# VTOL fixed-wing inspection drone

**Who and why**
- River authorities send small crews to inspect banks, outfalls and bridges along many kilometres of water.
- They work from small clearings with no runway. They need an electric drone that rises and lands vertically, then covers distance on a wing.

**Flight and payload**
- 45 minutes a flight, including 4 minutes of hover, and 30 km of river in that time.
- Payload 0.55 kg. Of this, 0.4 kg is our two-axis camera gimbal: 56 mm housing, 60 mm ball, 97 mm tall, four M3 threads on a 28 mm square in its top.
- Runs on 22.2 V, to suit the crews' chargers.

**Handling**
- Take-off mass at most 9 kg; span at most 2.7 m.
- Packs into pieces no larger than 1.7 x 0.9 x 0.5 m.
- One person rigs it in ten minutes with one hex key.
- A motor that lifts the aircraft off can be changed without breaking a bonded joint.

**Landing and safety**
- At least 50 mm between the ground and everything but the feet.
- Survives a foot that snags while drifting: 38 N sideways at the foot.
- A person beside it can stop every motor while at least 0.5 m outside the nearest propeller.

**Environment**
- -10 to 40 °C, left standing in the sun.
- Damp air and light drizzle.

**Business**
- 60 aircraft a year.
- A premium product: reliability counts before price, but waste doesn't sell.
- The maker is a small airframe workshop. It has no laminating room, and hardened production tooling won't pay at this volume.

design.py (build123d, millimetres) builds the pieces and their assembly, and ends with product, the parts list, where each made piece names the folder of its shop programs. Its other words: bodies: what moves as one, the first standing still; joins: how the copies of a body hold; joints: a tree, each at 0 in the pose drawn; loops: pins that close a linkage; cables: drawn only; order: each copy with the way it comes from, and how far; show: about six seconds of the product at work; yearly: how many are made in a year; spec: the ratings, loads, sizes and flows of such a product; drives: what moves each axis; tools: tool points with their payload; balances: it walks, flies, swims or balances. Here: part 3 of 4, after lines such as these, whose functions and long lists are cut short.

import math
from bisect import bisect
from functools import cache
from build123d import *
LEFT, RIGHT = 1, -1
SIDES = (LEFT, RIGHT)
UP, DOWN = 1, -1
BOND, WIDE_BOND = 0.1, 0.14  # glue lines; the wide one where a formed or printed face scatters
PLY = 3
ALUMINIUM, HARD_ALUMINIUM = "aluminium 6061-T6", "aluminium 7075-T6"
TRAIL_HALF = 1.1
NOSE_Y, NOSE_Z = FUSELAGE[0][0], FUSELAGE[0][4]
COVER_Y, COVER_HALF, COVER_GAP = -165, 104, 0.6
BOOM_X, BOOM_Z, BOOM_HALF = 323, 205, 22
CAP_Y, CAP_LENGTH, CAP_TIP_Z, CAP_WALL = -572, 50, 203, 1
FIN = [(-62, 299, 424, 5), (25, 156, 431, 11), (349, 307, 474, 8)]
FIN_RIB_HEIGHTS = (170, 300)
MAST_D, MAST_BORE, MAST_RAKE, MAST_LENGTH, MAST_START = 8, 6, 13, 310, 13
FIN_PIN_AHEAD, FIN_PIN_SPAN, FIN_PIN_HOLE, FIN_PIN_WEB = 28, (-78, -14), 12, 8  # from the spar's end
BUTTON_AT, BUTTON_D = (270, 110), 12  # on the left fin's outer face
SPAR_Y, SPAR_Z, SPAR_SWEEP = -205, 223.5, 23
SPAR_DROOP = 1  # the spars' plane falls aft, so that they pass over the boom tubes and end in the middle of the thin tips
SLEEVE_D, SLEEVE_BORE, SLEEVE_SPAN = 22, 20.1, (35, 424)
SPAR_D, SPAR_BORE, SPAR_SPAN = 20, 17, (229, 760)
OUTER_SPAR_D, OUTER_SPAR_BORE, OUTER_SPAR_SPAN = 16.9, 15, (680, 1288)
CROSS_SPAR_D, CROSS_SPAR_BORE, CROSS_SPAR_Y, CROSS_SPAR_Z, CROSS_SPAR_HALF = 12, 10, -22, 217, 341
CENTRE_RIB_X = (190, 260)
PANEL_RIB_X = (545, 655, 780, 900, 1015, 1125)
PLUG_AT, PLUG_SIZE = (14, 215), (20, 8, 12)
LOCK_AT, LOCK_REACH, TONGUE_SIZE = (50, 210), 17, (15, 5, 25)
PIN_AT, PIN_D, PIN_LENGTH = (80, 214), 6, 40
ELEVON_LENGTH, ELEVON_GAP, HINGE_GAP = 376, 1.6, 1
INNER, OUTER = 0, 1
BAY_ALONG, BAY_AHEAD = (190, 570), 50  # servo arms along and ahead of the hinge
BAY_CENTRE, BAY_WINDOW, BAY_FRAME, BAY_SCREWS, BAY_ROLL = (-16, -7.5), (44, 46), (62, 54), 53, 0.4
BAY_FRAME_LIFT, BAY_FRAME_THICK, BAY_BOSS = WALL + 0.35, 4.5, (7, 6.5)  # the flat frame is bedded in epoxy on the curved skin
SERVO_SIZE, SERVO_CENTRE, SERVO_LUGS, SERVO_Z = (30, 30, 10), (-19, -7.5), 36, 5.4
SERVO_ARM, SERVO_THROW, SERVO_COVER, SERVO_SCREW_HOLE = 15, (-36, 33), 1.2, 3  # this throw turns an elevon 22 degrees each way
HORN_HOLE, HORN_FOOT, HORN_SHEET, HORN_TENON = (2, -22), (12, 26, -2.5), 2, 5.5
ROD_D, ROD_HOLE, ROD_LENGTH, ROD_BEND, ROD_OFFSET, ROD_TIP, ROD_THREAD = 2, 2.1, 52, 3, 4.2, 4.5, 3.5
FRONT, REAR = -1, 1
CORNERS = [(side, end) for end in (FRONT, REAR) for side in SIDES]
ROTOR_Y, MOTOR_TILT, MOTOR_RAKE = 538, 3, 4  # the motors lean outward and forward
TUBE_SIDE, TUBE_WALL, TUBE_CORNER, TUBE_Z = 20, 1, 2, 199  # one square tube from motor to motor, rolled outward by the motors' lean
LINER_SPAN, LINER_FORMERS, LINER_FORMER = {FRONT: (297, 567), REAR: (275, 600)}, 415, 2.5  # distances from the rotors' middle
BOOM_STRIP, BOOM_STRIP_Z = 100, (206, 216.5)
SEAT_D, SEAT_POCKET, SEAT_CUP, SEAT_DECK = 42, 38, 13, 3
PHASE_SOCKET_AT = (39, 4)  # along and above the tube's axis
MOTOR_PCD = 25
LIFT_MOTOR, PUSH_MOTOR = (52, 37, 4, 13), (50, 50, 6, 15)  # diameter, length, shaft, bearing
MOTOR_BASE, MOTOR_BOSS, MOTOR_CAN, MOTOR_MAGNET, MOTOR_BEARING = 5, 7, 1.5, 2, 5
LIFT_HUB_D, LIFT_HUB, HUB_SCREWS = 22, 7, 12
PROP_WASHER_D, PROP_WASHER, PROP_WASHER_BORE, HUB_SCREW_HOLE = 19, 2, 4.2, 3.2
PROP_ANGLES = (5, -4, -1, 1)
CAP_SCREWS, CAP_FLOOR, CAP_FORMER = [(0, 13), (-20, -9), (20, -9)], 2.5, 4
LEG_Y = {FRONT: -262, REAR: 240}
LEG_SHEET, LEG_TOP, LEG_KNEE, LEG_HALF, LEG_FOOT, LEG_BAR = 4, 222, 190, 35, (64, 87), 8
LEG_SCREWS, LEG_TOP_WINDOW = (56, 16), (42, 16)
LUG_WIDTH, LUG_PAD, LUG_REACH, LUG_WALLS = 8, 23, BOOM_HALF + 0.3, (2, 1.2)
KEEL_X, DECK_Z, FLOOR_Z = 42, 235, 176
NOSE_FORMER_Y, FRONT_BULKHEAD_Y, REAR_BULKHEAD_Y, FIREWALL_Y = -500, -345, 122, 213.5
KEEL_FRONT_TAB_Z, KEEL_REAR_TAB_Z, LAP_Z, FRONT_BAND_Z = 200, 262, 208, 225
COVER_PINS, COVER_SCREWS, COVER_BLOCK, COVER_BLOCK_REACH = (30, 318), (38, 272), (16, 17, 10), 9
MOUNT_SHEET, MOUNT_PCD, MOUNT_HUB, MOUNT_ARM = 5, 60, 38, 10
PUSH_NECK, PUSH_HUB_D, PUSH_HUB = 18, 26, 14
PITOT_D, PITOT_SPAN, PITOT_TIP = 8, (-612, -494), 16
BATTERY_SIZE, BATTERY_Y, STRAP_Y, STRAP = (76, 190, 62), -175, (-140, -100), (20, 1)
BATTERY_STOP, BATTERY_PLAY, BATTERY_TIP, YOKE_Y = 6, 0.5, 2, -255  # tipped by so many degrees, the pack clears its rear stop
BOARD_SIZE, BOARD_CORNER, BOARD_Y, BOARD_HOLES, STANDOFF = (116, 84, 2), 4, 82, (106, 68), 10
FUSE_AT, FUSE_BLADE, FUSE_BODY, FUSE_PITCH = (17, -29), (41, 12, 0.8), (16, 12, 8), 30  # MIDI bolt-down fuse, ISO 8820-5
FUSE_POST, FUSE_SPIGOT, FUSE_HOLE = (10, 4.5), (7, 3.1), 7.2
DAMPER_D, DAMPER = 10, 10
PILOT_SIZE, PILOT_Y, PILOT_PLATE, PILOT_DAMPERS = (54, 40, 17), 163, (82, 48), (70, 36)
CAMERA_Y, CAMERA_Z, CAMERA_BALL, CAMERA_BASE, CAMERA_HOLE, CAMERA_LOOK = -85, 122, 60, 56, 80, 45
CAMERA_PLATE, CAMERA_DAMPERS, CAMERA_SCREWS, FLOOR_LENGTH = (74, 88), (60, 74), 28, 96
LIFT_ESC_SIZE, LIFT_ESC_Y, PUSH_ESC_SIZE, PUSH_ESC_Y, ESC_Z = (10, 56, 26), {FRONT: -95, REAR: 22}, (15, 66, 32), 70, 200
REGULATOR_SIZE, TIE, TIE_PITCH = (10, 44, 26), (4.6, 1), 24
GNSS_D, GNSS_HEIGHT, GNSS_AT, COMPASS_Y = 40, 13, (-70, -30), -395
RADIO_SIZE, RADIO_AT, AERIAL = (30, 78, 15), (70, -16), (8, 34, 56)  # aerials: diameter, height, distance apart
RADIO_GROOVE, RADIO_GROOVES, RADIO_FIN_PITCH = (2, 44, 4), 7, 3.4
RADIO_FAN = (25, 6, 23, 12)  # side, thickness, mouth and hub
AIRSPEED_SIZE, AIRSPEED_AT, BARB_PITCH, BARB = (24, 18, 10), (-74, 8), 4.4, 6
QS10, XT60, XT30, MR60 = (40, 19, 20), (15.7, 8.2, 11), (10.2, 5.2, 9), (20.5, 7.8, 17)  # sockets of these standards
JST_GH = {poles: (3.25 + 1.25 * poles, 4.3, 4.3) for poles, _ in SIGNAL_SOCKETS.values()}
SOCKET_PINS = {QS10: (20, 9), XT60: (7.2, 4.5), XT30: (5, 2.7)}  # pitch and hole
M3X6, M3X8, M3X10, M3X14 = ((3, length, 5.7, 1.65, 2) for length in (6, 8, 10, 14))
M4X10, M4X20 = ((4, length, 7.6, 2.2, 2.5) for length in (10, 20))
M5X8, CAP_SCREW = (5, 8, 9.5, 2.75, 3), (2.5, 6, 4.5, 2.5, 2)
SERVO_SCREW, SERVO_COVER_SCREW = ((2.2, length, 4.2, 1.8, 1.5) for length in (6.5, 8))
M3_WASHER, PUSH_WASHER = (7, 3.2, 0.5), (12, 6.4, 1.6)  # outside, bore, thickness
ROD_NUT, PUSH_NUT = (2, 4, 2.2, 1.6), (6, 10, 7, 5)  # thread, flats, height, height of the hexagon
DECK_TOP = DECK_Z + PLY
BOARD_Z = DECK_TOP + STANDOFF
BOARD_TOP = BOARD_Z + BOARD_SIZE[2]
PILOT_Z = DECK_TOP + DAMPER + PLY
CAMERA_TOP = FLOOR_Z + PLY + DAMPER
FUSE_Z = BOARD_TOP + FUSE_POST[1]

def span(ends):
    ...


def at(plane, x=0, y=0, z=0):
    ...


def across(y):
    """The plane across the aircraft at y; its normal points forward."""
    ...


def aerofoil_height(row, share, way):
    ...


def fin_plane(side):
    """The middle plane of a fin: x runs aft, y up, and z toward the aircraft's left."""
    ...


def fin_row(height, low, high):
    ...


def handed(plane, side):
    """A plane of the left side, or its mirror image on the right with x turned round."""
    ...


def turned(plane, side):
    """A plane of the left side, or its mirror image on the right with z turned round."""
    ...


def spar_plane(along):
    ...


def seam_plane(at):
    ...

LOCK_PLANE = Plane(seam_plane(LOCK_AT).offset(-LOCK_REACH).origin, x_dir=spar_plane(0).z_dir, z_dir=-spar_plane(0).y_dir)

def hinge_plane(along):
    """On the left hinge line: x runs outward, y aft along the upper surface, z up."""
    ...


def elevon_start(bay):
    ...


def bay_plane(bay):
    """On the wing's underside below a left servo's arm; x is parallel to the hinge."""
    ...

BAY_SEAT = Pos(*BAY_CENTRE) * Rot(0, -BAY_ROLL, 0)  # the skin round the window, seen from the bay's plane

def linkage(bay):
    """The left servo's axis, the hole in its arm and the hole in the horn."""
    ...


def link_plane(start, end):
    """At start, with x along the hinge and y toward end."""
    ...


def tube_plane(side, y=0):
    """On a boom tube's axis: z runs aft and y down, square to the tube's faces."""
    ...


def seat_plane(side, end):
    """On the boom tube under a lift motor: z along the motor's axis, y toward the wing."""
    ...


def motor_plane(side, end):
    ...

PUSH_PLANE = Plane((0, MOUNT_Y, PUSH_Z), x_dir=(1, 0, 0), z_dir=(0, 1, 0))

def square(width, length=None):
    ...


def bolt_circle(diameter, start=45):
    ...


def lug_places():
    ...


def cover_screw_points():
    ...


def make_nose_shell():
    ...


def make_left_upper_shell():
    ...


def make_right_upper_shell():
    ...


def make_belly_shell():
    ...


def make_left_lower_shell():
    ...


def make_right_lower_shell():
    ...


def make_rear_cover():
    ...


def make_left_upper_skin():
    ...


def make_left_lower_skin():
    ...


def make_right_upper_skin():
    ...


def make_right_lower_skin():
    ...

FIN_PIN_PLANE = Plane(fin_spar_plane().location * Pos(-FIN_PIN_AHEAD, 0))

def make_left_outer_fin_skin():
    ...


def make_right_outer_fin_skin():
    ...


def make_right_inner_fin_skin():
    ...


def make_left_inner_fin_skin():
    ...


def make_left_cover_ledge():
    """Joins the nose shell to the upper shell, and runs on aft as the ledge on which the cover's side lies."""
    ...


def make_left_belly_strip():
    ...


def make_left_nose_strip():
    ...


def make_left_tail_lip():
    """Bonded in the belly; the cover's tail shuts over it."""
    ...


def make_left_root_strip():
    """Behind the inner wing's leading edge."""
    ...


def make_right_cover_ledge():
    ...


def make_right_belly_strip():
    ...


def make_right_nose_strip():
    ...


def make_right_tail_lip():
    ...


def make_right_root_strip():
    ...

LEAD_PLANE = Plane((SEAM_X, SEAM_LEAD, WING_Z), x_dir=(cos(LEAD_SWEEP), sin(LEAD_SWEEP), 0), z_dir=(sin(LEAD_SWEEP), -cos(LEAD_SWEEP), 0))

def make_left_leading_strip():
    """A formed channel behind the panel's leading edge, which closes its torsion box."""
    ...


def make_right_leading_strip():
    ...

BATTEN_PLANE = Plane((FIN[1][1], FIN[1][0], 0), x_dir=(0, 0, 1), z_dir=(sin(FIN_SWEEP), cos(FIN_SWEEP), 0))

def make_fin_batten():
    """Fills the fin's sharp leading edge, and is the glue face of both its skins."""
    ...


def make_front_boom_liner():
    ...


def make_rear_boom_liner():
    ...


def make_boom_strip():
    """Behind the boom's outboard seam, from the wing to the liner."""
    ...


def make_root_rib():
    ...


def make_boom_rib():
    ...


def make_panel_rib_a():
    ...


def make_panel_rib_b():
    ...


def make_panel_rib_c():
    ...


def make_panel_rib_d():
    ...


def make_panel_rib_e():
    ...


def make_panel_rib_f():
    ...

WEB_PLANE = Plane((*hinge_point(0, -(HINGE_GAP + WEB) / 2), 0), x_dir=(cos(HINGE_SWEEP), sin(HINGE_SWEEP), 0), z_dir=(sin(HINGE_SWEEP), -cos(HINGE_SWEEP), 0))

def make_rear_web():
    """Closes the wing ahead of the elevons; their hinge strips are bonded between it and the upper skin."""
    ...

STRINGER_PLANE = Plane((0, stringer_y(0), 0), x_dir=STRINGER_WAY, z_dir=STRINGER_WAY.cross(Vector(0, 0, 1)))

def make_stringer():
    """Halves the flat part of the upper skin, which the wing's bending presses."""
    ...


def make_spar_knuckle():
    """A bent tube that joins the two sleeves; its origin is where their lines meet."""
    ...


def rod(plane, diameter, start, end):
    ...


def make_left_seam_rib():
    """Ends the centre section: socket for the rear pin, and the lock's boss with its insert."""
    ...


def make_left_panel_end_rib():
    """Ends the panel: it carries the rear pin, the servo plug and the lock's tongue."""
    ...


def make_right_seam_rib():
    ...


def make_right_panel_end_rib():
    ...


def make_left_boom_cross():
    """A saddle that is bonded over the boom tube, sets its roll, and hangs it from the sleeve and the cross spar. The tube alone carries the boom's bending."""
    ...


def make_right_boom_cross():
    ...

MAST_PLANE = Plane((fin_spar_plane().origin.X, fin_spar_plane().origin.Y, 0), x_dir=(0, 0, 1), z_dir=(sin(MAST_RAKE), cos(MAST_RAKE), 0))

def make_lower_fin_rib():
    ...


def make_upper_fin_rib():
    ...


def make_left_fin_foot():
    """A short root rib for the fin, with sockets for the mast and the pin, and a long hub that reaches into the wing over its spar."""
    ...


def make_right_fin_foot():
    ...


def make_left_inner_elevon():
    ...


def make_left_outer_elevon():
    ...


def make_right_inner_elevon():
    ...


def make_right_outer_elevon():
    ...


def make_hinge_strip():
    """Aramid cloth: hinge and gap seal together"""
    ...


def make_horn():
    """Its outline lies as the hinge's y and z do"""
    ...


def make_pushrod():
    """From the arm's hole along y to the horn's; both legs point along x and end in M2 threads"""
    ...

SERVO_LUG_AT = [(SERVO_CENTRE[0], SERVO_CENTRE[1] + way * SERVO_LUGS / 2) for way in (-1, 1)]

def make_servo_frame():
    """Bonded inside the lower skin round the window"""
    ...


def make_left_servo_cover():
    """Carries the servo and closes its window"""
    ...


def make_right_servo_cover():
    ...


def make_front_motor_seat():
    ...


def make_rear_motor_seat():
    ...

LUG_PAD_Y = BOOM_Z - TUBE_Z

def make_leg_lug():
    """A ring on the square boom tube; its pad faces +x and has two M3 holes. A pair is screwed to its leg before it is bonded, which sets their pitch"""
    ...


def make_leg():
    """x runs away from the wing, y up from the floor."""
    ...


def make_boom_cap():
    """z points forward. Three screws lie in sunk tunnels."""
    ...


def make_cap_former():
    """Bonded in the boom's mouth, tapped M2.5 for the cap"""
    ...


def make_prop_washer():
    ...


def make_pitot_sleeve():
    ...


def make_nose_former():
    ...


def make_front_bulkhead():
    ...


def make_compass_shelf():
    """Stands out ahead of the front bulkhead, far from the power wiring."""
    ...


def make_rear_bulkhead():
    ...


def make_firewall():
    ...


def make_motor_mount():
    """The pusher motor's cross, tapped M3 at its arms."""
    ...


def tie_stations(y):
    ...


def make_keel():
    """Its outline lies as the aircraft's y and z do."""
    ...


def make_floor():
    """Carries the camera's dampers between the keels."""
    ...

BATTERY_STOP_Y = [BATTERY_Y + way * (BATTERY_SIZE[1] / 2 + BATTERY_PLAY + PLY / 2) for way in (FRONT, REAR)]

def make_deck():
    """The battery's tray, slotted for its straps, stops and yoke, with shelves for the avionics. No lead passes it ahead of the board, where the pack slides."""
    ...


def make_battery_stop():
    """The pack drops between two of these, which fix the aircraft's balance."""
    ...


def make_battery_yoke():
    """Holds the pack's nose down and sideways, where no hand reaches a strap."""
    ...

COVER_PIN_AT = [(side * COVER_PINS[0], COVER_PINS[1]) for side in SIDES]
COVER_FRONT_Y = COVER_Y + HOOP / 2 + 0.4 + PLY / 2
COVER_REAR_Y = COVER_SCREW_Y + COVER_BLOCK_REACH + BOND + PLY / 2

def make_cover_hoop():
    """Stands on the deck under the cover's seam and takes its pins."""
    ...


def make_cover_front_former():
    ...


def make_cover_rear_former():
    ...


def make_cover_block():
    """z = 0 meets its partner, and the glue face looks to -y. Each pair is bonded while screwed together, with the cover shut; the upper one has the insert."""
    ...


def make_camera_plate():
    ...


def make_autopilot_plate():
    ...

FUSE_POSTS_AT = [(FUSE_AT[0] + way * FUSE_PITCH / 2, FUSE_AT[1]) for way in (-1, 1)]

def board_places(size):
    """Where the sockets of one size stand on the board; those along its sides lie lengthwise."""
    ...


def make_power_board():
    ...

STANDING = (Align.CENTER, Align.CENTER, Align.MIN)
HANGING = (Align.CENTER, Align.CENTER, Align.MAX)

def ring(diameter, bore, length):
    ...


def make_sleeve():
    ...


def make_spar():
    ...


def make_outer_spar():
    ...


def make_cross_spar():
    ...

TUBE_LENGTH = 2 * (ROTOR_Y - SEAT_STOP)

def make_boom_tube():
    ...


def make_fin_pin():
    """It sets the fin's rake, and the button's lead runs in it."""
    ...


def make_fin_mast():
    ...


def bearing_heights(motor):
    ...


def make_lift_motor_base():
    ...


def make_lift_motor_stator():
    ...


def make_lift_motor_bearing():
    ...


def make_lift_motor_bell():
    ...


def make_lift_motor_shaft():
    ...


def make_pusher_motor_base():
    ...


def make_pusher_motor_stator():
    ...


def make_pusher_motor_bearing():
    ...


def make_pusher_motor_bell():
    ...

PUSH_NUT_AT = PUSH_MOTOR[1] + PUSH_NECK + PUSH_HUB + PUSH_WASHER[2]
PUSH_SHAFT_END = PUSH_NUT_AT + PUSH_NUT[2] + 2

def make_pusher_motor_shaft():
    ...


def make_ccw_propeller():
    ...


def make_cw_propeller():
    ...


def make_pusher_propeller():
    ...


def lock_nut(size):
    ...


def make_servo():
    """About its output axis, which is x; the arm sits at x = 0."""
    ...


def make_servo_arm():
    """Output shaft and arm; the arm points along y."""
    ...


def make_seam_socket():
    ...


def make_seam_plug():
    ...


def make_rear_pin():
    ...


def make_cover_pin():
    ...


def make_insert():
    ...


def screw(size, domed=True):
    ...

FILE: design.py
def make_standoff():
    with BuildPart() as standoff:
        with BuildSketch():
            RegularPolygon(2.75, 6, major_radius=False)
            Circle(1.5, mode=Mode.SUBTRACT)
        extrude(amount=STANDOFF)
    return standoff.part


def make_pitot_tube():
    """z points forward from its rear end; two barbs take the hoses."""
    with BuildPart() as tube:
        add(ring(PITOT_D, 2, span(PITOT_SPAN) - PITOT_TIP))
        with GridLocations(BARB_PITCH, 0, 2, 1):
            Cylinder(1.1, BARB, align=HANGING)
    return tube.part


def make_pitot_tip():
    with BuildPart() as tip:
        with BuildSketch(Plane.XZ):
            Polygon((1, 0), (PITOT_D / 2, 0), (PITOT_D / 2, PITOT_TIP / 3), (1.4, PITOT_TIP), (1, PITOT_TIP), align=None)
        revolve(axis=Axis.Z)
    return tip.part


def case(size, corner):
    with BuildPart() as box:
        with BuildSketch():
            RectangleRounded(*size[:2], corner)
        extrude(amount=size[2])
        chamfer(box.faces().sort_by(Axis.Z)[-1].edges(), corner / 3)
    return box.part


BATTERY_CORNER = 4


def make_battery():
    with BuildPart() as pack:
        with BuildSketch(Plane.XZ):
            RectangleRounded(BATTERY_SIZE[0], BATTERY_SIZE[2], BATTERY_CORNER, align=(Align.CENTER, Align.MIN))
        extrude(amount=BATTERY_SIZE[1] / 2, both=True)
    return pack.part


def make_battery_strap():
    """Round the battery and the deck; z = 0 is the deck's underside."""
    width, height = BATTERY_SIZE[0], BATTERY_SIZE[2] + PLY
    with BuildPart() as strap:
        with BuildSketch(Plane.XZ):
            with BuildSketch(mode=Mode.PRIVATE) as inside:
                Rectangle(width, height, align=(Align.CENTER, Align.MIN))
                fillet(inside.vertices().group_by(Axis.Y)[-1], BATTERY_CORNER)
            add(offset(inside.sketch, STRAP[1], mode=Mode.PRIVATE))
            add(inside.sketch, mode=Mode.SUBTRACT)
        extrude(amount=STRAP[0] / 2, both=True)
    return strap.part


def controller(size):
    """Its back is z = 0, its fins run along y."""
    thick, length, height = size
    with BuildPart() as body:
        Box(height, length, thick, align=STANDING)
        with Locations((0, 0, thick)):
            with GridLocations(3.4, 0, round(height / 4), 1):
                Box(2, length - 10, 3, align=HANGING, mode=Mode.SUBTRACT)
    return body.part


def make_lift_controller():
    return controller(LIFT_ESC_SIZE)


def make_cruise_controller():
    return controller(PUSH_ESC_SIZE)


def make_servo_regulator():
    return controller(REGULATOR_SIZE)


def cable_tie(size):
    """Round a controller and the keel behind it, in the controller's frame. Its head is left off"""
    thick, _, height = size
    with BuildPart() as tie:
        with BuildSketch(Plane.XZ):
            with Locations((0, (thick - PLY) / 2)):
                RectangleRounded(height + 2 * TIE[1], thick + PLY + 2 * TIE[1], TIE[1])
                Rectangle(height, thick + PLY, mode=Mode.SUBTRACT)
        extrude(amount=TIE[0] / 2, both=True)
    return tie.part


def make_autopilot():
    return case(PILOT_SIZE, 5)


def make_radio():
    """With two upright aerials, and its own fan on the fins of its case."""
    diameter, height, apart = AERIAL
    side, thick, mouth, hub = RADIO_FAN
    with BuildPart() as radio:
        add(case(RADIO_SIZE, 3))
        with Locations([(-diameter, way * apart / 2) for way in (-1, 1)]):
            Cylinder(diameter / 2, RADIO_SIZE[2] + height, align=STANDING)
        fillet(radio.edges().group_by(Axis.Z)[-1], 2)
        with Locations((0, 0, RADIO_SIZE[2])):
            with GridLocations(RADIO_FIN_PITCH, 0, RADIO_GROOVES, 1):
                Box(*RADIO_GROOVE, align=HANGING, mode=Mode.SUBTRACT)
        with BuildSketch(Plane.XY.offset(RADIO_SIZE[2])):
            RectangleRounded(side, side, 2)
            Circle(mouth / 2, mode=Mode.SUBTRACT)
            Circle(hub / 2)
        extrude(amount=thick)
    return radio.part


def make_satellite_receiver():
    with BuildPart() as puck:
        Cylinder(GNSS_D / 2, GNSS_HEIGHT, align=STANDING)
        fillet(puck.edges().sort_by(Axis.Z)[-1], 5)
    return puck.part


def make_airspeed_sensor():
    with BuildPart() as sensor:
        add(case(AIRSPEED_SIZE, 2))
        with GridLocations(BARB_PITCH, 0, 2, 1):
            Cylinder(1.1, AIRSPEED_SIZE[2] + BARB, align=STANDING)
    return sensor.part


def make_fuse():
    """z = 0 is the underside of its blade."""
    with BuildPart() as fuse:
        with BuildSketch():
            RectangleRounded(*FUSE_BLADE[:2], 2)
            with GridLocations(FUSE_PITCH, 0, 2, 1):
                Circle(2.7, mode=Mode.SUBTRACT)
        extrude(amount=FUSE_BLADE[2])
        with Locations((0, 0, FUSE_BLADE[2] / 2)):
            Box(*FUSE_BODY)
    return fuse.part


def make_fuse_post():
    with BuildPart() as post:
        Cylinder(FUSE_POST[0] / 2, FUSE_POST[1], align=STANDING)
        Cylinder(FUSE_SPIGOT[0] / 2, FUSE_SPIGOT[1], align=HANGING)
        Hole(M5X8[0] / 2)
    return post.part


def make_arming_button():
    """z = 0 is the underside of its bezel."""
    body, bezel = BUTTON_D / 2, BUTTON_D / 2 + 1.5
    with BuildPart() as button:
        with BuildSketch(Plane.XZ):
            Polygon((0, -12), (body, -12), (body, 0), (bezel, 0), (bezel, 0.8), (body, 1.5), (body - 1.5, 1.5), (body - 1.5, 2.5), (0, 2.5), align=None)
        revolve(axis=Axis.Z)
    return button.part


def make_damper():
    """A rubber ball with a barbed stem at each end, for two plates of plywood."""
    with BuildPart() as damper:
        with BuildSketch(Plane.XZ):
            with BuildLine():
                Polyline((3, 0), (1.65, 0), (1.65, -PLY), (2.3, -PLY), (1, -PLY - 3), (0, -PLY - 3), (0, DAMPER + PLY + 3),
                         (1, DAMPER + PLY + 3), (2.3, DAMPER + PLY), (1.65, DAMPER + PLY), (1.65, DAMPER), (3, DAMPER))
                ThreePointArc((3, DAMPER), (DAMPER_D / 2, DAMPER / 2), (3, 0))
            make_face()
        revolve(axis=Axis.Z)
    return damper.part


def keyed(size, grow=0):
    """A connector's outline, with two corners cut so that it mates one way only. As on all XT plugs the cut end is minus; it lies toward -x."""
    with BuildSketch() as outline:
        Rectangle(size[0] + 2 * grow, size[1] + 2 * grow)
        chamfer(outline.vertices().group_by(Axis.X)[0], size[1] / 4)
    return outline.sketch


def socket(size):
    with BuildPart() as body:
        extrude(keyed(size), amount=size[2])
        extrude(keyed(size, -0.8).moved(Pos(0, 0, size[2] / 3)), amount=size[2], mode=Mode.SUBTRACT)
        if size in SOCKET_PINS:
            pitch, hole = SOCKET_PINS[size]
            with GridLocations(pitch, 0, 2, 1):
                Cylinder(hole / 2 - 0.1, BOARD_SIZE[2] + 2, align=HANGING)
    return body.part


def plug(size):
    """Drawn as it sits in its socket."""
    with BuildPart() as body:
        extrude(keyed(size, -0.8).moved(Pos(0, 0, size[2] / 3)), amount=size[2])
        extrude(keyed(size).moved(Pos(0, 0, size[2])), amount=size[1])
    return body.part


CAMERA_CHEEK, CAMERA_PAN_Z = CAMERA_BALL / 2 - 4, CAMERA_Z + CAMERA_BALL / 2 + 12


def make_camera_base():
    """The pan motor's housing, with its slip ring; the origin is the ball's centre."""
    top = CAMERA_TOP - CAMERA_Z
    with BuildPart() as base:
        add(rod(Plane.XY, CAMERA_BASE, CAMERA_PAN_Z - CAMERA_Z + BOND, top))
        add(rod(Plane.XY, 20.1, 0, top - 9), mode=Mode.SUBTRACT)
        with Locations(Plane.XY.offset(top)):
            with Locations(square(CAMERA_SCREWS)):
                Hole(1.5, 7)
    return base.part


def make_camera_yoke():
    top = CAMERA_PAN_Z - CAMERA_Z
    with BuildPart() as yoke:
        with BuildSketch(Plane.YZ):
            with Locations((0, top / 2)):
                Rectangle(26, top)
            Circle(13)
        extrude(amount=CAMERA_CHEEK + 7, both=True)
        Box(2 * CAMERA_CHEEK + 2 * BOND, 40, 2 * (top - 9), mode=Mode.SUBTRACT)
        add(rod(Plane.XY, CAMERA_BASE, top - 9, top))
        add(rod(Plane.XY, 20, top, CAMERA_TOP - CAMERA_Z - 9 - BOND))
        add(rod(Plane.YZ, 10.1, -CAMERA_CHEEK - 4, CAMERA_CHEEK + 4), mode=Mode.SUBTRACT)
    return yoke.part


def make_camera_ball():
    """Zoom and thermal cameras look along -y."""
    with BuildPart() as ball:
        Sphere(CAMERA_BALL / 2, rotation=(0, 90, 0))
        with Locations((0, 3, 0)):
            Box(2 * CAMERA_CHEEK, CAMERA_BALL - 6, CAMERA_BALL + 2, mode=Mode.INTERSECT)
        add(rod(Plane.YZ, 10, -CAMERA_CHEEK - 3.9, CAMERA_CHEEK + 3.9))
        with BuildSketch(Plane.XZ.offset(CAMERA_BALL / 2 - 6)):
            with Locations((-6, 0)):
                Circle(9)
            with Locations((10, 0)):
                Circle(5)
        extrude(amount=-2, mode=Mode.SUBTRACT)
    return ball.part


# ---------------------------------------------------------------- where the copies go

BAYS = [(side, bay) for side in SIDES for bay in (INNER, OUTER)]
ANTICLOCKWISE = [corner for corner in CORNERS if corner[0] == corner[1]]  # seen from above: front right and rear left
CLOCKWISE = [corner for corner in CORNERS if corner not in ANTICLOCKWISE]
PUSH_MOTOR_PLANE = PUSH_PLANE.offset(MOUNT_SHEET)
CAMERA_CENTRE = (0, CAMERA_Y, CAMERA_Z)
FLIP = Rot(180, 0, 0)


def each_side(plane):
    return [handed(plane, side).location for side in SIDES]


def rib_places(x):
    return [Plane.YZ.offset(side * x).location for side in SIDES]


def fin_rib_places(height):
    return [at(fin_plane(side)) * across(height).location for side in SIDES]


def boom_plane(side, y, way=-1):
    return Plane((side * BOOM_X, y, BOOM_Z), x_dir=(1, 0, 0), z_dir=(0, way, 0))


def lug_plane(side, y):
    return Plane((side * BOOM_X, y, TUBE_Z), x_dir=(-side, 0, 0), z_dir=(0, side, 0))


def boom_strip_place(side, end):
    return Pos(0, end * (LINER_SPAN[end][0] - 1 - BOOM_STRIP / 2)) * Rot(0, 0, 90 - 90 * side)


def phase_socket_plane(side, end):
    """At the socket's back, on the outboard face of tube and seat; its mouth looks toward the motor."""
    along, lift = PHASE_SOCKET_AT
    tube = tube_plane(side, end * (ROTOR_Y - along))
    return Plane(tube.from_local_coords((side * (TUBE_SIDE / 2 + BOND + MR60[1] / 2), -lift, 0)), x_dir=tube.y_dir, z_dir=(0, end, 0))


def button_place():
    lead, trail, half = fin_row(BUTTON_AT[1], *FIN[1:])
    return at(fin_plane(LEFT), *BUTTON_AT, aerofoil_height((lead, trail, half, half, TRAIL_HALF), (BUTTON_AT[0] - lead) / (trail - lead), UP) + WIDE_BOND)


def fin_pin_plane(side):
    return handed(Plane(at(fin_plane(LEFT)) * at(FIN_PIN_PLANE, z=FIN_PIN_SPAN[0])), side)


def leg_plane(side, end):
    return Plane((side * (BOOM_X - LUG_REACH - LEG_SHEET / 2), LEG_Y[end], 0), x_dir=(0, end, 0), z_dir=(end, 0, 0))


def rotor_place(corner, height=0):
    return at(motor_plane(*corner), z=height) * Rot(0, 0, PROP_ANGLES[CORNERS.index(corner)])


def on_bay(side, bay, place=Location()):
    """A place given in a left bay's plane, on either side."""
    return handed(Plane(bay_plane(bay).location * place), side)


def arm_plane(side, bay):
    return turned(link_plane(*linkage(bay)[:2]), side)


def rod_plane(side, bay):
    return turned(link_plane(*linkage(bay)[1:]), side)


def elevon_plane(side, bay, along=0):
    return handed(hinge_plane(elevon_start(bay) + along), side)


def socket_places(size):
    return [Pos(0, BOARD_Y, BOARD_TOP) * place for place in board_places(size)]


def cover_block_places():
    """Two on the firewall, then two on the cover."""
    return [Pos(x, y, COVER_SCREWS[1]) * turn for turn in (Rot(), FLIP) for x, y in cover_screw_points()]


def keel_face(x, y, way):
    return Plane((x + way * PLY / 2, y, ESC_Z), x_dir=(0, 0, -way), z_dir=(way, 0, 0)).location


if __name__ == "__main__":
    def placed(piece, places):
        return [place * piece for place in places]

    m3x8, m3x10, washer, on_washer = screw(M3X8), screw(M3X10), ring(*M3_WASHER), Pos(0, 0, M3_WASHER[2])
    mount_seats = [at(PUSH_PLANE, x, y, -PLY) * FLIP for x, y in bolt_circle(MOUNT_PCD)]
    standoff_seats = [Pos(x, BOARD_Y + y, DECK_Z) * FLIP for x, y in square(*BOARD_HOLES)]
    camera_seats = [Pos(x, CAMERA_Y + y, CAMERA_TOP + PLY) for x, y in square(CAMERA_SCREWS)]
    lift_length, push_length = LIFT_MOTOR[1], PUSH_MOTOR[1]

    assembly = Compound(children=[
        Location() * make_belly_shell(),  # Belly shell-1
        Location() * make_left_lower_shell(),  # Left lower shell-1
        Location() * make_right_lower_shell(),  # Right lower shell-1
        Location() * make_left_upper_shell(),  # Left upper shell-1
        Location() * make_right_upper_shell(),  # Right upper shell-1
        Location() * make_nose_shell(),  # Nose shell-1
        Location() * make_rear_cover(),  # Rear cover-1
        at(across(NOSE_FORMER_Y)) * make_nose_former(),  # Nose former-1
        at(across(FRONT_BULKHEAD_Y)) * make_front_bulkhead(),  # Front bulkhead-1
        at(across(REAR_BULKHEAD_Y)) * make_rear_bulkhead(),  # Rear bulkhead-1
        at(across(FIREWALL_Y)) * make_firewall(),  # Firewall-1
        *placed(make_keel(), rib_places(KEEL_X)),  # Keel
        Pos(0, CAMERA_Y, FLOOR_Z + PLY / 2) * make_floor(),  # Floor-1
        Pos(0, 0, DECK_Z + PLY / 2) * make_deck(),  # Deck-1
        at(across(COVER_Y)) * make_cover_hoop(),  # Cover hoop-1
        at(across(COVER_FRONT_Y)) * make_cover_front_former(),  # Cover front former-1
        at(across(COVER_REAR_Y)) * make_cover_rear_former(),  # Cover rear former-1
        *placed(make_cover_pin(), [at(across(COVER_FRONT_Y), x, z, -PLY / 2) for x, z in COVER_PIN_AT]),  # Cover pin
        *placed(make_cover_block(), cover_block_places()),  # Cover block
        *placed(make_insert(), [Pos(x, y, COVER_SCREWS[1] + COVER_BLOCK[2]) for x, y in cover_screw_points()]),  # Cover insert
        *placed(screw(M4X20), [Pos(x, y, COVER_SCREWS[1] - COVER_BLOCK[2]) * FLIP for x, y in cover_screw_points()]),  # Cover screw
        Location() * make_left_cover_ledge(),  # Left cover ledge-1
        Location() * make_right_cover_ledge(),  # Right cover ledge-1
        Location() * make_left_belly_strip(),  # Left belly strip-1
        Location() * make_right_belly_strip(),  # Right belly strip-1
        Location() * make_left_nose_strip(),  # Left nose strip-1
        Location() * make_right_nose_strip(),  # Right nose strip-1
        Location() * make_left_tail_lip(),  # Left tail lip-1
        Location() * make_right_tail_lip(),  # Right tail lip-1
        Location() * make_left_root_strip(),  # Left root strip-1
        Location() * make_right_root_strip(),  # Right root strip-1

        Pos(0, SPAR_Y, SPAR_Z) * Rot(-SPAR_DROOP, 0, 0) * make_spar_knuckle(),  # Spar knuckle-1
        *placed(make_sleeve(), each_side(spar_plane(SLEEVE_SPAN[0]))),  # Sleeve
        at(Plane.YZ, CROSS_SPAR_Y, CROSS_SPAR_Z, -CROSS_SPAR_HALF) * make_cross_spar(),  # Cross spar-1
        *placed(make_root_rib(), rib_places(CENTRE_RIB_X[0])),  # Root rib
        *placed(make_boom_rib(), rib_places(CENTRE_RIB_X[1])),  # Boom rib
        Location() * make_left_boom_cross(),  # Left boom cross-1
        Location() * make_right_boom_cross(),  # Right boom cross-1
        Location() * make_left_seam_rib(),  # Left seam rib-1
        Location() * make_right_seam_rib(),  # Right seam rib-1
        *placed(make_insert(), each_side(LOCK_PLANE.offset(-TONGUE_SIZE[1] / 2 - BOND))),  # Lock insert
        *placed(screw(M4X10), each_side(LOCK_PLANE.offset(TONGUE_SIZE[1] / 2))),  # Lock screw
        *placed(make_seam_socket(), each_side(seam_plane(PLUG_AT))),  # Seam socket

        *placed(make_boom_tube(), [at(tube_plane(side)) for side in SIDES]),  # Boom tube
        *placed(make_front_boom_liner(), [Pos(side * BOOM_X, 0) for side in SIDES]),  # Front boom liner
        *placed(make_rear_boom_liner(), [Pos(side * BOOM_X, 0) for side in SIDES]),  # Rear boom liner
        *placed(make_boom_strip(), [boom_strip_place(*corner) for corner in CORNERS]),  # Boom strip
        *placed(make_front_motor_seat(), [at(seat_plane(side, FRONT)) for side in SIDES]),  # Front motor seat
        *placed(make_rear_motor_seat(), [at(seat_plane(side, REAR)) for side in SIDES]),  # Rear motor seat
        *placed(socket(MR60), [at(phase_socket_plane(*corner)) for corner in CORNERS]),  # Phase socket
        *placed(plug(MR60), [at(phase_socket_plane(*corner)) for corner in CORNERS]),  # Phase plug
        *placed(make_leg_lug(), [at(lug_plane(side, y)) for side, y in lug_places()]),  # Leg lug
        *placed(make_leg(), [at(leg_plane(*corner)) for corner in CORNERS]),  # Leg
        *placed(m3x10, [at(lug_plane(side, y), LUG_REACH + LEG_SHEET, LUG_PAD_Y + way * LEG_SCREWS[1] / 2) * Rot(0, 90, 0) for side, y in lug_places() for way in (-1, 1)]),  # Leg screw
        *placed(make_cap_former(), [at(boom_plane(side, CAP_Y)) for side in SIDES]),  # Cap former
        *placed(make_boom_cap(), [at(boom_plane(side, CAP_Y)) for side in SIDES]),  # Boom cap
        *placed(screw(CAP_SCREW, domed=False), [at(boom_plane(side, CAP_Y), x, y, CAP_FLOOR) for side in SIDES for x, y in CAP_SCREWS]),  # Cap screw

        *placed(make_lift_motor_base(), [at(motor_plane(*corner)) for corner in CORNERS]),  # Lift motor base
        *placed(make_lift_motor_stator(), [at(motor_plane(*corner)) for corner in CORNERS]),  # Lift motor stator
        *placed(make_lift_motor_bearing(), [at(motor_plane(*corner), z=z) for corner in CORNERS for z in bearing_heights(LIFT_MOTOR)]),  # Lift motor bearing
        *placed(make_lift_motor_bell(), [rotor_place(corner) for corner in CORNERS]),  # Lift motor bell
        *placed(make_lift_motor_shaft(), [rotor_place(corner) for corner in CORNERS]),  # Lift motor shaft
        *placed(m3x8, [at(motor_plane(*corner), x, y, -SEAT_DECK) * FLIP for corner in CORNERS for x, y in bolt_circle(MOTOR_PCD)]),  # Lift motor screw
        *placed(make_ccw_propeller(), [rotor_place(corner, lift_length) for corner in ANTICLOCKWISE]),  # CCW propeller
        *placed(make_cw_propeller(), [rotor_place(corner, lift_length) for corner in CLOCKWISE]),  # CW propeller
        *placed(make_prop_washer(), [rotor_place(corner, lift_length + LIFT_HUB) for corner in CORNERS]),  # Prop washer
        *placed(screw(M3X14), [rotor_place(corner, lift_length + LIFT_HUB + PROP_WASHER) * Pos(0, way * HUB_SCREWS / 2) for corner in CORNERS for way in (-1, 1)]),  # Propeller screw

        at(PUSH_PLANE) * make_motor_mount(),  # Motor mount-1
        *placed(washer, mount_seats),  # Mount washer
        *placed(m3x8, [seat * on_washer for seat in mount_seats]),  # Mount screw
        *placed(m3x10, [at(PUSH_PLANE, x, y) * FLIP for x, y in bolt_circle(MOTOR_PCD)]),  # Pusher motor screw
        at(PUSH_MOTOR_PLANE) * make_pusher_motor_base(),  # Pusher motor base-1
        at(PUSH_MOTOR_PLANE) * make_pusher_motor_stator(),  # Pusher motor stator-1
        *placed(make_pusher_motor_bearing(), [at(PUSH_MOTOR_PLANE, z=z) for z in bearing_heights(PUSH_MOTOR)]),  # Pusher motor bearing
        at(PUSH_MOTOR_PLANE) * make_pusher_motor_bell(),  # Pusher motor bell-1
        at(PUSH_MOTOR_PLANE) * make_pusher_motor_shaft(),  # Pusher motor shaft-1
        at(PUSH_MOTOR_PLANE, z=push_length + PUSH_NECK + PUSH_HUB) * FLIP * make_pusher_propeller(),  # Pusher propeller-1
        at(PUSH_MOTOR_PLANE, z=PUSH_NUT_AT - PUSH_WASHER[2]) * ring(*PUSH_WASHER),  # Pusher washer-1
        at(PUSH_MOTOR_PLANE, z=PUSH_NUT_AT) * lock_nut(PUSH_NUT),  # Pusher nut-1

        *placed(make_spar(), each_side(spar_plane(SPAR_SPAN[0]))),  # Spar
        *placed(make_outer_spar(), each_side(spar_plane(OUTER_SPAR_SPAN[0]))),  # Outer spar
        Location() * make_left_panel_end_rib(),  # Left panel end rib-1
        Location() * make_right_panel_end_rib(),  # Right panel end rib-1
        *placed(make_rear_pin(), each_side(seam_plane(PIN_AT).offset(-PIN_LENGTH / 2))),  # Rear pin
        *placed(make_seam_plug(), each_side(seam_plane(PLUG_AT))),  # Seam plug
        *placed(make_panel_rib_a(), rib_places(PANEL_RIB_X[0])),  # Panel rib a
        *placed(make_panel_rib_b(), rib_places(PANEL_RIB_X[1])),  # Panel rib b
        *placed(make_panel_rib_c(), rib_places(PANEL_RIB_X[2])),  # Panel rib c
        *placed(make_panel_rib_d(), rib_places(PANEL_RIB_X[3])),  # Panel rib d
        *placed(make_panel_rib_e(), rib_places(PANEL_RIB_X[4])),  # Panel rib e
        *placed(make_panel_rib_f(), rib_places(PANEL_RIB_X[5])),  # Panel rib f
        *placed(make_rear_web(), [at(turned(WEB_PLANE, side)) for side in SIDES]),  # Rear web
        *placed(make_stringer(), [at(turned(STRINGER_PLANE, side)) for side in SIDES]),  # Stringer
        at(LEAD_PLANE) * make_left_leading_strip(),  # Left leading strip-1
        at(handed(LEAD_PLANE, RIGHT)) * make_right_leading_strip(),  # Right leading strip-1
        Location() * make_left_upper_skin(),  # Left upper skin-1
        Location() * make_left_lower_skin(),  # Left lower skin-1
        Location() * make_right_upper_skin(),  # Right upper skin-1
        Location() * make_right_lower_skin(),  # Right lower skin-1

        at(fin_plane(LEFT)) * make_left_fin_foot(),  # Left fin foot-1
        at(fin_plane(RIGHT)) * make_right_fin_foot(),  # Right fin foot-1
        *placed(make_fin_mast(), [at(fin_plane(side)) * at(MAST_PLANE, z=MAST_START) for side in SIDES]),  # Fin mast
        *placed(make_fin_pin(), [at(fin_pin_plane(side)) for side in SIDES]),  # Fin pin
        *placed(make_fin_batten(), [at(fin_plane(side)) * at(BATTEN_PLANE) for side in SIDES]),  # Fin batten
        *placed(make_lower_fin_rib(), fin_rib_places(FIN_RIB_HEIGHTS[0])),  # Lower fin rib
        *placed(make_upper_fin_rib(), fin_rib_places(FIN_RIB_HEIGHTS[1])),  # Upper fin rib
        at(fin_plane(LEFT)) * make_left_inner_fin_skin(),  # Left inner fin skin-1
        at(fin_plane(LEFT)) * make_left_outer_fin_skin(),  # Left outer fin skin-1
        at(fin_plane(RIGHT)) * make_right_inner_fin_skin(),  # Right inner fin skin-1
        at(fin_plane(RIGHT)) * make_right_outer_fin_skin(),  # Right outer fin skin-1

        at(elevon_plane(LEFT, INNER)) * make_left_inner_elevon(),  # Left inner elevon-1
        at(elevon_plane(LEFT, OUTER)) * make_left_outer_elevon(),  # Left outer elevon-1
        at(elevon_plane(RIGHT, INNER)) * make_right_inner_elevon(),  # Right inner elevon-1
        at(elevon_plane(RIGHT, OUTER)) * make_right_outer_elevon(),  # Right outer elevon-1
        *placed(make_hinge_strip(), [at(elevon_plane(side, bay, ELEVON_LENGTH / 2)) for side, bay in BAYS]),  # Hinge strip
        *placed(make_horn(), [at(handed(hinge_plane(BAY_ALONG[bay]), side)) * Plane.YZ.location for side, bay in BAYS]),  # Horn
        *placed(make_servo_frame(), [at(on_bay(side, bay, BAY_SEAT), z=BAY_FRAME_LIFT) for side, bay in BAYS]),  # Servo frame
        *placed(make_left_servo_cover(), [at(on_bay(LEFT, bay)) for bay in (INNER, OUTER)]),  # Left servo cover
        *placed(make_right_servo_cover(), [at(on_bay(RIGHT, bay)) for bay in (INNER, OUTER)]),  # Right servo cover
        *placed(screw(SERVO_COVER_SCREW), [at(on_bay(side, bay, BAY_SEAT), way * BAY_SCREWS / 2, 0, -SERVO_COVER) * FLIP for side, bay in BAYS for way in (-1, 1)]),  # Servo cover screw
        *placed(make_servo(), [at(turned(bay_plane(bay).offset(SERVO_Z), side)) for side, bay in BAYS]),  # Servo
        *placed(screw(SERVO_SCREW), [at(on_bay(side, bay, Pos(x, y, SERVO_Z + 1))) for side, bay in BAYS for x, y in SERVO_LUG_AT]),  # Servo screw
        *placed(make_servo_arm(), [at(arm_plane(*bay)) for bay in BAYS]),  # Servo arm
        *placed(make_pushrod(), [at(rod_plane(*bay)) for bay in BAYS]),  # Pushrod
        *placed(lock_nut(ROD_NUT), [at(rod_plane(*bay), HORN_SHEET / 2 + 0.6, y) * Rot(0, 90, 0) for bay in BAYS for y in (0, ROD_LENGTH)]),  # Rod nut

        at(across(PITOT_SPAN[1]), 0, NOSE_Z) * make_pitot_tube(),  # Pitot tube-1
        at(across(PITOT_SPAN[0] + PITOT_TIP), 0, NOSE_Z) * make_pitot_tip(),  # Pitot tip-1
        at(across(NOSE_Y - BOND), 0, NOSE_Z) * make_pitot_sleeve(),  # Pitot sleeve-1
        Pos(*AIRSPEED_AT, DECK_TOP) * make_airspeed_sensor(),  # Airspeed sensor-1
        Pos(0, BATTERY_Y, DECK_TOP) * make_battery(),  # Battery-1
        *placed(make_battery_strap(), [Pos(0, y, DECK_Z) for y in STRAP_Y]),  # Battery strap
        *placed(make_battery_stop(), [at(across(y), 0, DECK_TOP) for y in BATTERY_STOP_Y]),  # Battery stop
        at(across(YOKE_Y)) * make_battery_yoke(),  # Battery yoke-1
        Pos(0, BOARD_Y, BOARD_Z) * make_power_board(),  # Power board-1
        *placed(make_standoff(), [Pos(x, BOARD_Y + y, DECK_TOP) for x, y in square(*BOARD_HOLES)]),  # Standoff
        *placed(washer, standoff_seats),  # Standoff washer
        *placed(m3x8, [seat * on_washer for seat in standoff_seats]),  # Standoff screw
        *placed(screw(M3X6), [Pos(x, BOARD_Y + y, BOARD_TOP) for x, y in square(*BOARD_HOLES)]),  # Board screw
        *placed(socket(QS10), socket_places(QS10)),  # Battery socket
        *placed(plug(QS10), socket_places(QS10)),  # Battery plug
        *placed(socket(XT60), socket_places(XT60)),  # Motor socket
        *placed(plug(XT60), socket_places(XT60)),  # Motor plug
        *placed(socket(JST_GH[4]), socket_places(JST_GH[4])),  # Four-pole socket
        *placed(plug(JST_GH[4]), socket_places(JST_GH[4])),  # Four-pole plug
        *placed(socket(JST_GH[6]), socket_places(JST_GH[6])),  # Six-pole socket
        *placed(plug(JST_GH[6]), socket_places(JST_GH[6])),  # Six-pole plug
        *placed(socket(XT30), socket_places(XT30)),  # Regulator socket
        *placed(plug(XT30), socket_places(XT30)),  # Regulator plug
        *placed(make_fuse_post(), [Pos(x, BOARD_Y + y, BOARD_TOP) for x, y in FUSE_POSTS_AT]),  # Fuse post
        Pos(FUSE_AT[0], BOARD_Y + FUSE_AT[1], FUSE_Z) * make_fuse(),  # Fuse-1
        *placed(screw(M5X8), [Pos(x, BOARD_Y + y, FUSE_Z + FUSE_BLADE[2]) for x, y in FUSE_POSTS_AT]),  # Fuse screw
        *placed(make_lift_controller(), [keel_face(side * KEEL_X, LIFT_ESC_Y[end], side) for side, end in CORNERS]),  # Lift controller
        keel_face(KEEL_X, PUSH_ESC_Y, -1) * make_cruise_controller(),  # Cruise controller-1
        keel_face(-KEEL_X, PUSH_ESC_Y, 1) * make_servo_regulator(),  # Servo regulator-1
        *placed(cable_tie(LIFT_ESC_SIZE), [keel_face(side * KEEL_X, y, side) for side, end in CORNERS for y in tie_stations(LIFT_ESC_Y[end])]),  # Controller tie
        *placed(cable_tie(LIFT_ESC_SIZE), [keel_face(-KEEL_X, y, 1) for y in tie_stations(PUSH_ESC_Y)]),  # Controller tie
        *placed(cable_tie(PUSH_ESC_SIZE), [keel_face(KEEL_X, y, -1) for y in tie_stations(PUSH_ESC_Y)]),  # Cruise tie
        *placed(make_damper(), [Pos(x, PILOT_Y + y, DECK_TOP) for x, y in square(*PILOT_DAMPERS)]),  # Autopilot damper
        Pos(0, PILOT_Y, PILOT_Z - PLY / 2) * make_autopilot_plate(),  # Autopilot plate-1
        Pos(0, PILOT_Y, PILOT_Z) * make_autopilot(),  # Autopilot-1
        Pos(0, 0, FRONT_BAND_Z) * make_compass_shelf(),  # Compass shelf-1
        *placed(make_satellite_receiver(), [Pos(0, COMPASS_Y, FRONT_BAND_Z + PLY / 2), Pos(*GNSS_AT, DECK_TOP)]),  # Satellite receiver
        Pos(*RADIO_AT, DECK_TOP) * make_radio(),  # Radio-1
        button_place() * make_arming_button(),  # Arming button-1
        *placed(make_damper(), [Pos(x, CAMERA_Y + y, FLOOR_Z + PLY) for x, y in square(*CAMERA_DAMPERS)]),  # Camera damper
        Pos(0, CAMERA_Y, CAMERA_TOP + PLY / 2) * make_camera_plate(),  # Camera plate-1
        *placed(washer, camera_seats),  # Camera washer
        *placed(m3x8, [seat * on_washer for seat in camera_seats]),  # Camera screw
        Pos(*CAMERA_CENTRE) * make_camera_base(),  # Camera base-1
        Pos(*CAMERA_CENTRE) * make_camera_yoke(),  # Camera yoke-1
        Pos(*CAMERA_CENTRE) * Rot(CAMERA_LOOK, 0, 0) * make_camera_ball(),  # Camera ball-1
    ])


# ---------------------------------------------------------------- pieces

SIDE_NAME, END_NAME, BAY_NAME = {LEFT: "Left", RIGHT: "Right"}, {FRONT: "Front", REAR: "Rear"}, {INNER: "inner", OUTER: "outer"}
PANEL_RIBS = [f"Panel rib {letter}" for letter in "abcdef"]
WHITE, BLACK = "white paint", "black plastic"


def xyz(point):
    return [round(value, 4) for value in point]


def both(*names):
    return [f"{SIDE_NAME[side]} {name}" for name in names for side in SIDES]


def made(material, finish, *names, **more):
    return {name: {"folder": name.lower().replace(" ", "_"), "material": material, "finish": finish, **more} for name in names}


def bought(name, finish, material, grams, **more):
    return {"bought": name, "finish": finish, "material": material, "grams": grams, **more}


def carbon(name, area, length):
    return bought(f"carbon fibre {name} x {length}", "#1c1c1e plastic", "carbon fibre", round(area * length * 0.00155))


def carbon_tube(diameter, bore, length):
    return carbon(f"tube {diameter} x {bore}", math.pi / 4 * (diameter ** 2 - bore ** 2), length)


def tapped(points, top, bottom, d=3, pitch=0.5):
    return [{"male": False, "d": d, "pitch": pitch, "from": xyz((*point, top)), "to": xyz((*point, bottom))} for point in points]


def motor_pieces(title, name, grams, bell_threads=(), shaft_threads=()):
    base, stator, bearing, bell, shaft = grams
    return {f"{title} motor base": bought(name, "#141414 paint", "aluminium", base, threads=tapped(bolt_circle(MOTOR_PCD), 0, MOTOR_BASE)),
            f"{title} motor stator": bought(name, "copper", "copper", stator),
            f"{title} motor bearing": bought(name, "steel", "steel", bearing),
            f"{title} motor bell": bought(name, "#141414 paint", "aluminium", bell, threads=list(bell_threads)),
            f"{title} motor shaft": bought(name, "steel", "steel", shaft, threads=list(shaft_threads))}


SERVO = "thin wing servo 7.4 V 0.7 N m with metal gears"
GIMBAL = "two-axis servo gimbal 12 V 8 W, with brushless motors, slip ring, zoom and thermal camera, Ethernet video and a card recorder"
PITOT = "pitot-static probe 8 mm"
SEAM_CONNECTOR = "8-pole wing connector 5 A"
POLE_NAME = {4: "Four-pole", 6: "Six-pole"}
LOCKED = "with locking patch"
PIECES = {
    **made("ASA", WHITE, "Belly shell", "Nose shell", "Rear cover", *both("lower shell", "upper shell", "upper skin", "lower skin", "inner fin skin", "outer fin skin", "inner elevon", "outer elevon")),
    **made("plywood", "plywood", "Nose former", "Front bulkhead", "Rear bulkhead", "Firewall", "Keel", "Floor", "Deck", "Cover hoop", "Cover front former",
           "Cover rear former", "Camera plate", "Autopilot plate", "Compass shelf", "Battery stop", "Battery yoke", "Root rib", "Boom rib", *PANEL_RIBS, "Lower fin rib", "Upper fin rib"),
    **made("ASA", "white plastic", "Rear web", "Stringer", *both("leading strip")),
    **made("PA12", "white plastic", *both("boom cross", "seam rib", "panel end rib", "fin foot", "servo cover"), "Servo frame", "Cover block",
           *both("cover ledge", "belly strip", "nose strip", "tail lip", "root strip"), "Front boom liner", "Rear boom liner", "Boom strip", "Fin batten"),
    **made("PA12", WHITE, "Boom cap"),
    **made(ALUMINIUM, "aluminium", "Spar knuckle", "Horn", "Prop washer"),
    **made(ALUMINIUM, "aluminium", "Cap former", threads=tapped(CAP_SCREWS, 0, -CAP_FORMER, CAP_SCREW[0], 0.45)),
    **made(ALUMINIUM, "aluminium", "Motor mount", threads=tapped(bolt_circle(MOUNT_PCD), 0, MOUNT_SHEET)),
    **made(ALUMINIUM, "black anodised aluminium", "Front motor seat", "Rear motor seat", "Pitot sleeve"),
    **made(HARD_ALUMINIUM, "black anodised aluminium", "Leg"),
    **made(ALUMINIUM, "aluminium", "Leg lug"),
    **made("stainless steel 304", "stainless steel", "Pushrod",
           threads=[{"male": True, "d": ROD_D, "pitch": 0.4, "from": [ROD_TIP, y, 0], "to": [ROD_TIP - ROD_THREAD, y, 0]} for y in (0, ROD_LENGTH)]),
    **made("fabric", "#d8c56a fabric", "Hinge strip"),
    **made("FR4", "green plastic", "Power board"),
    "Sleeve": carbon_tube(SLEEVE_D, SLEEVE_BORE, span(SLEEVE_SPAN)),
    "Spar": carbon_tube(SPAR_D, SPAR_BORE, span(SPAR_SPAN)),
    "Outer spar": carbon_tube(OUTER_SPAR_D, OUTER_SPAR_BORE, span(OUTER_SPAR_SPAN)),
    "Cross spar": carbon_tube(CROSS_SPAR_D, CROSS_SPAR_BORE, 2 * CROSS_SPAR_HALF),
    "Boom tube": carbon(f"square tube {TUBE_SIDE} x {TUBE_SIDE} x {TUBE_WALL}", 4 * (TUBE_SIDE - TUBE_WALL) * TUBE_WALL - (4 - math.pi) * (2 * TUBE_CORNER - TUBE_WALL) * TUBE_WALL, TUBE_LENGTH),
    "Fin pin": carbon_tube(MAST_D, MAST_BORE, span(FIN_PIN_SPAN)),
    "Fin mast": carbon_tube(MAST_D, MAST_BORE, MAST_LENGTH),
    **motor_pieces("Lift", "brushless outrunner motor 320 rpm/V 22.2 V 34 A", (17, 85, 3, 60, 5),
                   bell_threads=tapped([(0, way * HUB_SCREWS / 2) for way in (-1, 1)], LIFT_MOTOR[1], LIFT_MOTOR[1] - MOTOR_BOSS)),
    **motor_pieces("Pusher", "brushless outrunner motor 330 rpm/V 22.2 V 55 A", (20, 155, 4, 100, 20),
                   shaft_threads=[{"male": True, "d": PUSH_MOTOR[2], "pitch": 1, "from": [0, 0, PUSH_SHAFT_END], "to": [0, 0, PUSH_NUT_AT - 5]}]),
    "CCW propeller": bought("carbon propeller 18 x 6 inch, anticlockwise", "#33343b plastic", "carbon fibre", 36),
    "CW propeller": bought("carbon propeller 18 x 6 inch, clockwise", "#33343b plastic", "carbon fibre", 36),
    "Pusher propeller": bought("carbon propeller 17 x 12 inch", "#17171a plastic", "carbon fibre", 50),
    "Servo": bought(SERVO, BLACK, "aluminium", 24),
    "Servo arm": bought(SERVO, "white plastic", "PA6", 3),
    "Seam socket": bought(SEAM_CONNECTOR, "green plastic", "PA6", 3),
    "Seam plug": bought(SEAM_CONNECTOR, "green plastic", "PA6", 3),
    "Pitot tube": bought(PITOT, "#141414 paint", "aluminium", 9),
    "Pitot tip": bought(PITOT, "aluminium", "aluminium", 1.5),
    "Airspeed sensor": bought("differential pressure sensor 5 V", BLACK, "ABS", 6),
    "Battery": bought("lithium polymer battery pack 6S 22.2 V 18 Ah with protection and thermistor", "#2a4f9b plastic", "PVC", 1850),
    "Battery strap": bought("non-slip hook-and-loop cinch strap 20 mm", "black fabric", "fabric", 4),
    "Standoff": bought("hexagon standoff M3 x 10", "aluminium", "aluminium", 0.5, threads=tapped([(0, 0)], STANDOFF, 0)),
    **{f"Battery {part}": bought("QS10-S anti-spark connector, 180 A steady and 300 A peak", BLACK, "PA6", 30) for part in ("socket", "plug")},
    **{f"Motor {part}": bought("XT60 connector 60 A", "yellow plastic", "PA6", 3.5) for part in ("socket", "plug")},
    **{f"Regulator {part}": bought("XT30 connector 15 A", "yellow plastic", "PA6", 1) for part in ("socket", "plug")},
    **{f"Phase {part}": bought("MR60 three-pole connector, 30 A steady and 60 A peak", "yellow plastic", "PA6", 3.5) for part in ("socket", "plug")},
    **{f"{name} {part}": bought(f"JST GH locking connector, {poles} poles", "white plastic", "PA6", 0.2) for poles, name in POLE_NAME.items() for part in ("socket", "plug")},
    "Fuse": bought("MIDI bolt-down fuse 175 A 32 V", "#b99a6b plastic", "copper", 5),
    "Fuse post": bought("solder-in threaded terminal M5, 200 A", "brass", "brass", 3, threads=tapped([(0, 0)], FUSE_POST[1], -FUSE_SPIGOT[1], M5X8[0], 0.8)),
    "Lift controller": bought("brushless motor controller 22.2 V 45 A", "#b3261e paint", "aluminium", 32),
    "Cruise controller": bought("brushless motor controller 22.2 V 75 A", "#b3261e paint", "aluminium", 65),
    "Servo regulator": bought("step-down servo regulator 22.2 V to 7.4 V, 10 A steady and 20 A peak", "#1f3f8f paint", "aluminium", 22),

    **{f"{name} tie": bought("heat-stabilised cable tie 4.6 mm", BLACK, "PA6", 0.5) for name in ("Controller", "Cruise")},
    "Autopilot": bought("autopilot 5 V with gyros and barometer", "#e07b1a plastic", "ABS", 45),
    "Satellite receiver": bought("GNSS receiver with aerial and compass 5 V", BLACK, "ABS", 22),
    "Radio": bought("video and telemetry radio 12 V 8 W, with Ethernet and serial ports, two aerials and fan cooling", "grey paint", "aluminium", 79),
    **{f"{name} damper": bought("rubber damper ball 10 mm", "#3a6fd0 rubber", "silicone", 0.7) for name in ("Autopilot", "Camera")},
    "Camera base": bought(GIMBAL, "dark grey paint", "aluminium", 110, threads=tapped(square(CAMERA_SCREWS), CAMERA_TOP - CAMERA_Z, CAMERA_TOP - CAMERA_Z - 7)),
    "Camera yoke": bought(GIMBAL, "dark grey paint", "aluminium", 90),
    "Camera ball": bought(GIMBAL, "dark grey paint", "aluminium", 200),
    "Arming button": bought("sealed push button 12 mm, 12 V 0.5 A", "white plastic", "PA6", 3),
    "Cover pin": {"bought": "ISO2338 4x10"},
    "Rear pin": {"bought": "ISO2338 6x40"},
    **{f"{name} insert": {"bought": "INSERT M4x6"} for name in ("Lock", "Cover")},
    "Lock screw": {"bought": f"ISO7380 M4x10 {LOCKED}"},
    "Cover screw": {"bought": f"ISO7380 M4x20 {LOCKED}"},
    **{f"{name} screw": {"bought": f"ISO7380 M3x8 {LOCKED}", "finish": "blackened steel"} for name in ("Lift motor", "Mount", "Standoff", "Camera")},
    "Pusher motor screw": {"bought": f"ISO7380 M3x10 {LOCKED}", "finish": "blackened steel"},
    "Leg screw": {"bought": f"ISO7380 M3x10 {LOCKED}", "finish": "stainless steel"},
    "Propeller screw": {"bought": f"ISO7380 M3x14 {LOCKED}"},
    "Board screw": {"bought": f"ISO7380 M3x6 {LOCKED}"},
    "Fuse screw": {"bought": f"ISO7380 M5x8 {LOCKED}"},
    "Cap screw": {"bought": f"ISO4762 M2.5x6 {LOCKED}", "finish": "blackened steel"},
    "Servo screw": {"bought": "TAPPING 2.2x6.5"},
    "Servo cover screw": {"bought": "TAPPING 2.2x8"},
    **{f"{name} washer": {"bought": "ISO7089 M3"} for name in ("Mount", "Standoff", "Camera")},
    "Rod nut": {"bought": "ISO10511 M2"},
    "Pusher washer": {"bought": "ISO7089 M6"},
    "Pusher nut": {"bought": "ISO7040 M6"},
}


def copies(name, count, batch=0):
    """The names of one batch of a piece's copies."""
    return [f"{name}-{batch * count + k + 1}" for k in range(count)]


def one(name, index=0):
    return f"{name}-{index + 1}"


def sided(name, side):
    """A side's copy: its own mirrored piece, or its turn among two alike."""
    own = f"{SIDE_NAME[side]} {name[0].lower()}{name[1:]}"
    return one(own) if own in PIECES else one(name, SIDES.index(side))


def propeller_of(corner):
    return one("CCW propeller", ANTICLOCKWISE.index(corner)) if corner in ANTICLOCKWISE else one("CW propeller", CLOCKWISE.index(corner))


def motor_of(title, index=0):
    return [one(f"{title} motor {part}", index) for part in ("base", "stator", "bell", "shaft")] + copies(f"{title} motor bearing", 2, index)


def glued(first, *others):
    return [[other, first, "glue"] for other in others]


def taped(first, *others):
    return glued(first, *others)  # double-sided foam tape, which is cut through to change the unit


# ---------------------------------------------------------------- joins

# ASA grows 0.09 mm a metre and degree more than carbon. So a panel's skin is fast to its spars at the root and at the tip only: ribs a to e
# slide on the spars, and the outer spar slides in the inner one. A boom's shell slides on its tube likewise.

def wing_joins(side):
    own = lambda name: sided(name, side)
    ribs, fin_ribs = [own(name) for name in PANEL_RIBS], [own("Lower fin rib"), own("Upper fin rib")]
    centre = [own("Root rib"), own("Boom rib"), own("Seam rib")]
    strips = [own("Root strip"), own("Front boom liner"), own("Rear boom liner"), *(one("Boom strip", CORNERS.index((side, end))) for end in (FRONT, REAR))]
    return [
        *glued(own("Sleeve"), "Spar knuckle-1", own("Keel"), own("Boom cross"), *centre),
        *glued("Cross spar-1", own("Keel"), own("Boom cross"), *centre[:2]),
        *glued(own("Boom tube"), own("Boom cross"), own("Front motor seat"), own("Rear motor seat")),
        *(join for shell in ("Lower shell", "Upper shell") for join in glued(own(shell), own("Cap former"), *centre, *strips)),
        *glued(own("Lower shell"), own("Upper shell"), own("Belly strip")),
        *glued("Belly shell-1", own("Lower shell"), own("Keel"), own("Belly strip"), own("Nose strip"), own("Tail lip")),
        *glued("Nose shell-1", own("Nose strip"), own("Cover ledge")), *glued(own("Upper shell"), own("Cover ledge")),
        *glued(own("Seam rib"), own("Seam socket")), [own("Lock insert"), own("Seam rib"), "press"],  # knurled and melted in
        *glued(own("Panel end rib"), own("Spar"), own("Rear pin"), own("Seam plug")),
        *(join for tube in ("Outer spar", "Fin pin") for join in glued(own(tube), own("Fin foot"), ribs[-1])),
        *glued(own("Lower skin"), own("Upper skin"), own("Rear web"), own("Leading strip"), own("Panel end rib"), *ribs),
        *glued(own("Upper skin"), own("Stringer"), own("Leading strip"), own("Panel end rib"), *ribs),
        *glued(own("Fin mast"), own("Fin foot"), *fin_ribs),
        *glued(own("Inner fin skin"), own("Outer fin skin"), own("Fin foot"), own("Fin batten"), own("Upper skin"), own("Lower skin"), *fin_ribs),
        *glued(own("Outer fin skin"), own("Fin foot"), own("Fin batten"), *fin_ribs),
    ]


def tied(unit, keel, ties):
    """The ties hold it; the tape keeps it from creeping under them."""
    return [*taped(keel, unit), *([tie, unit, "tie"] for tie in ties)]
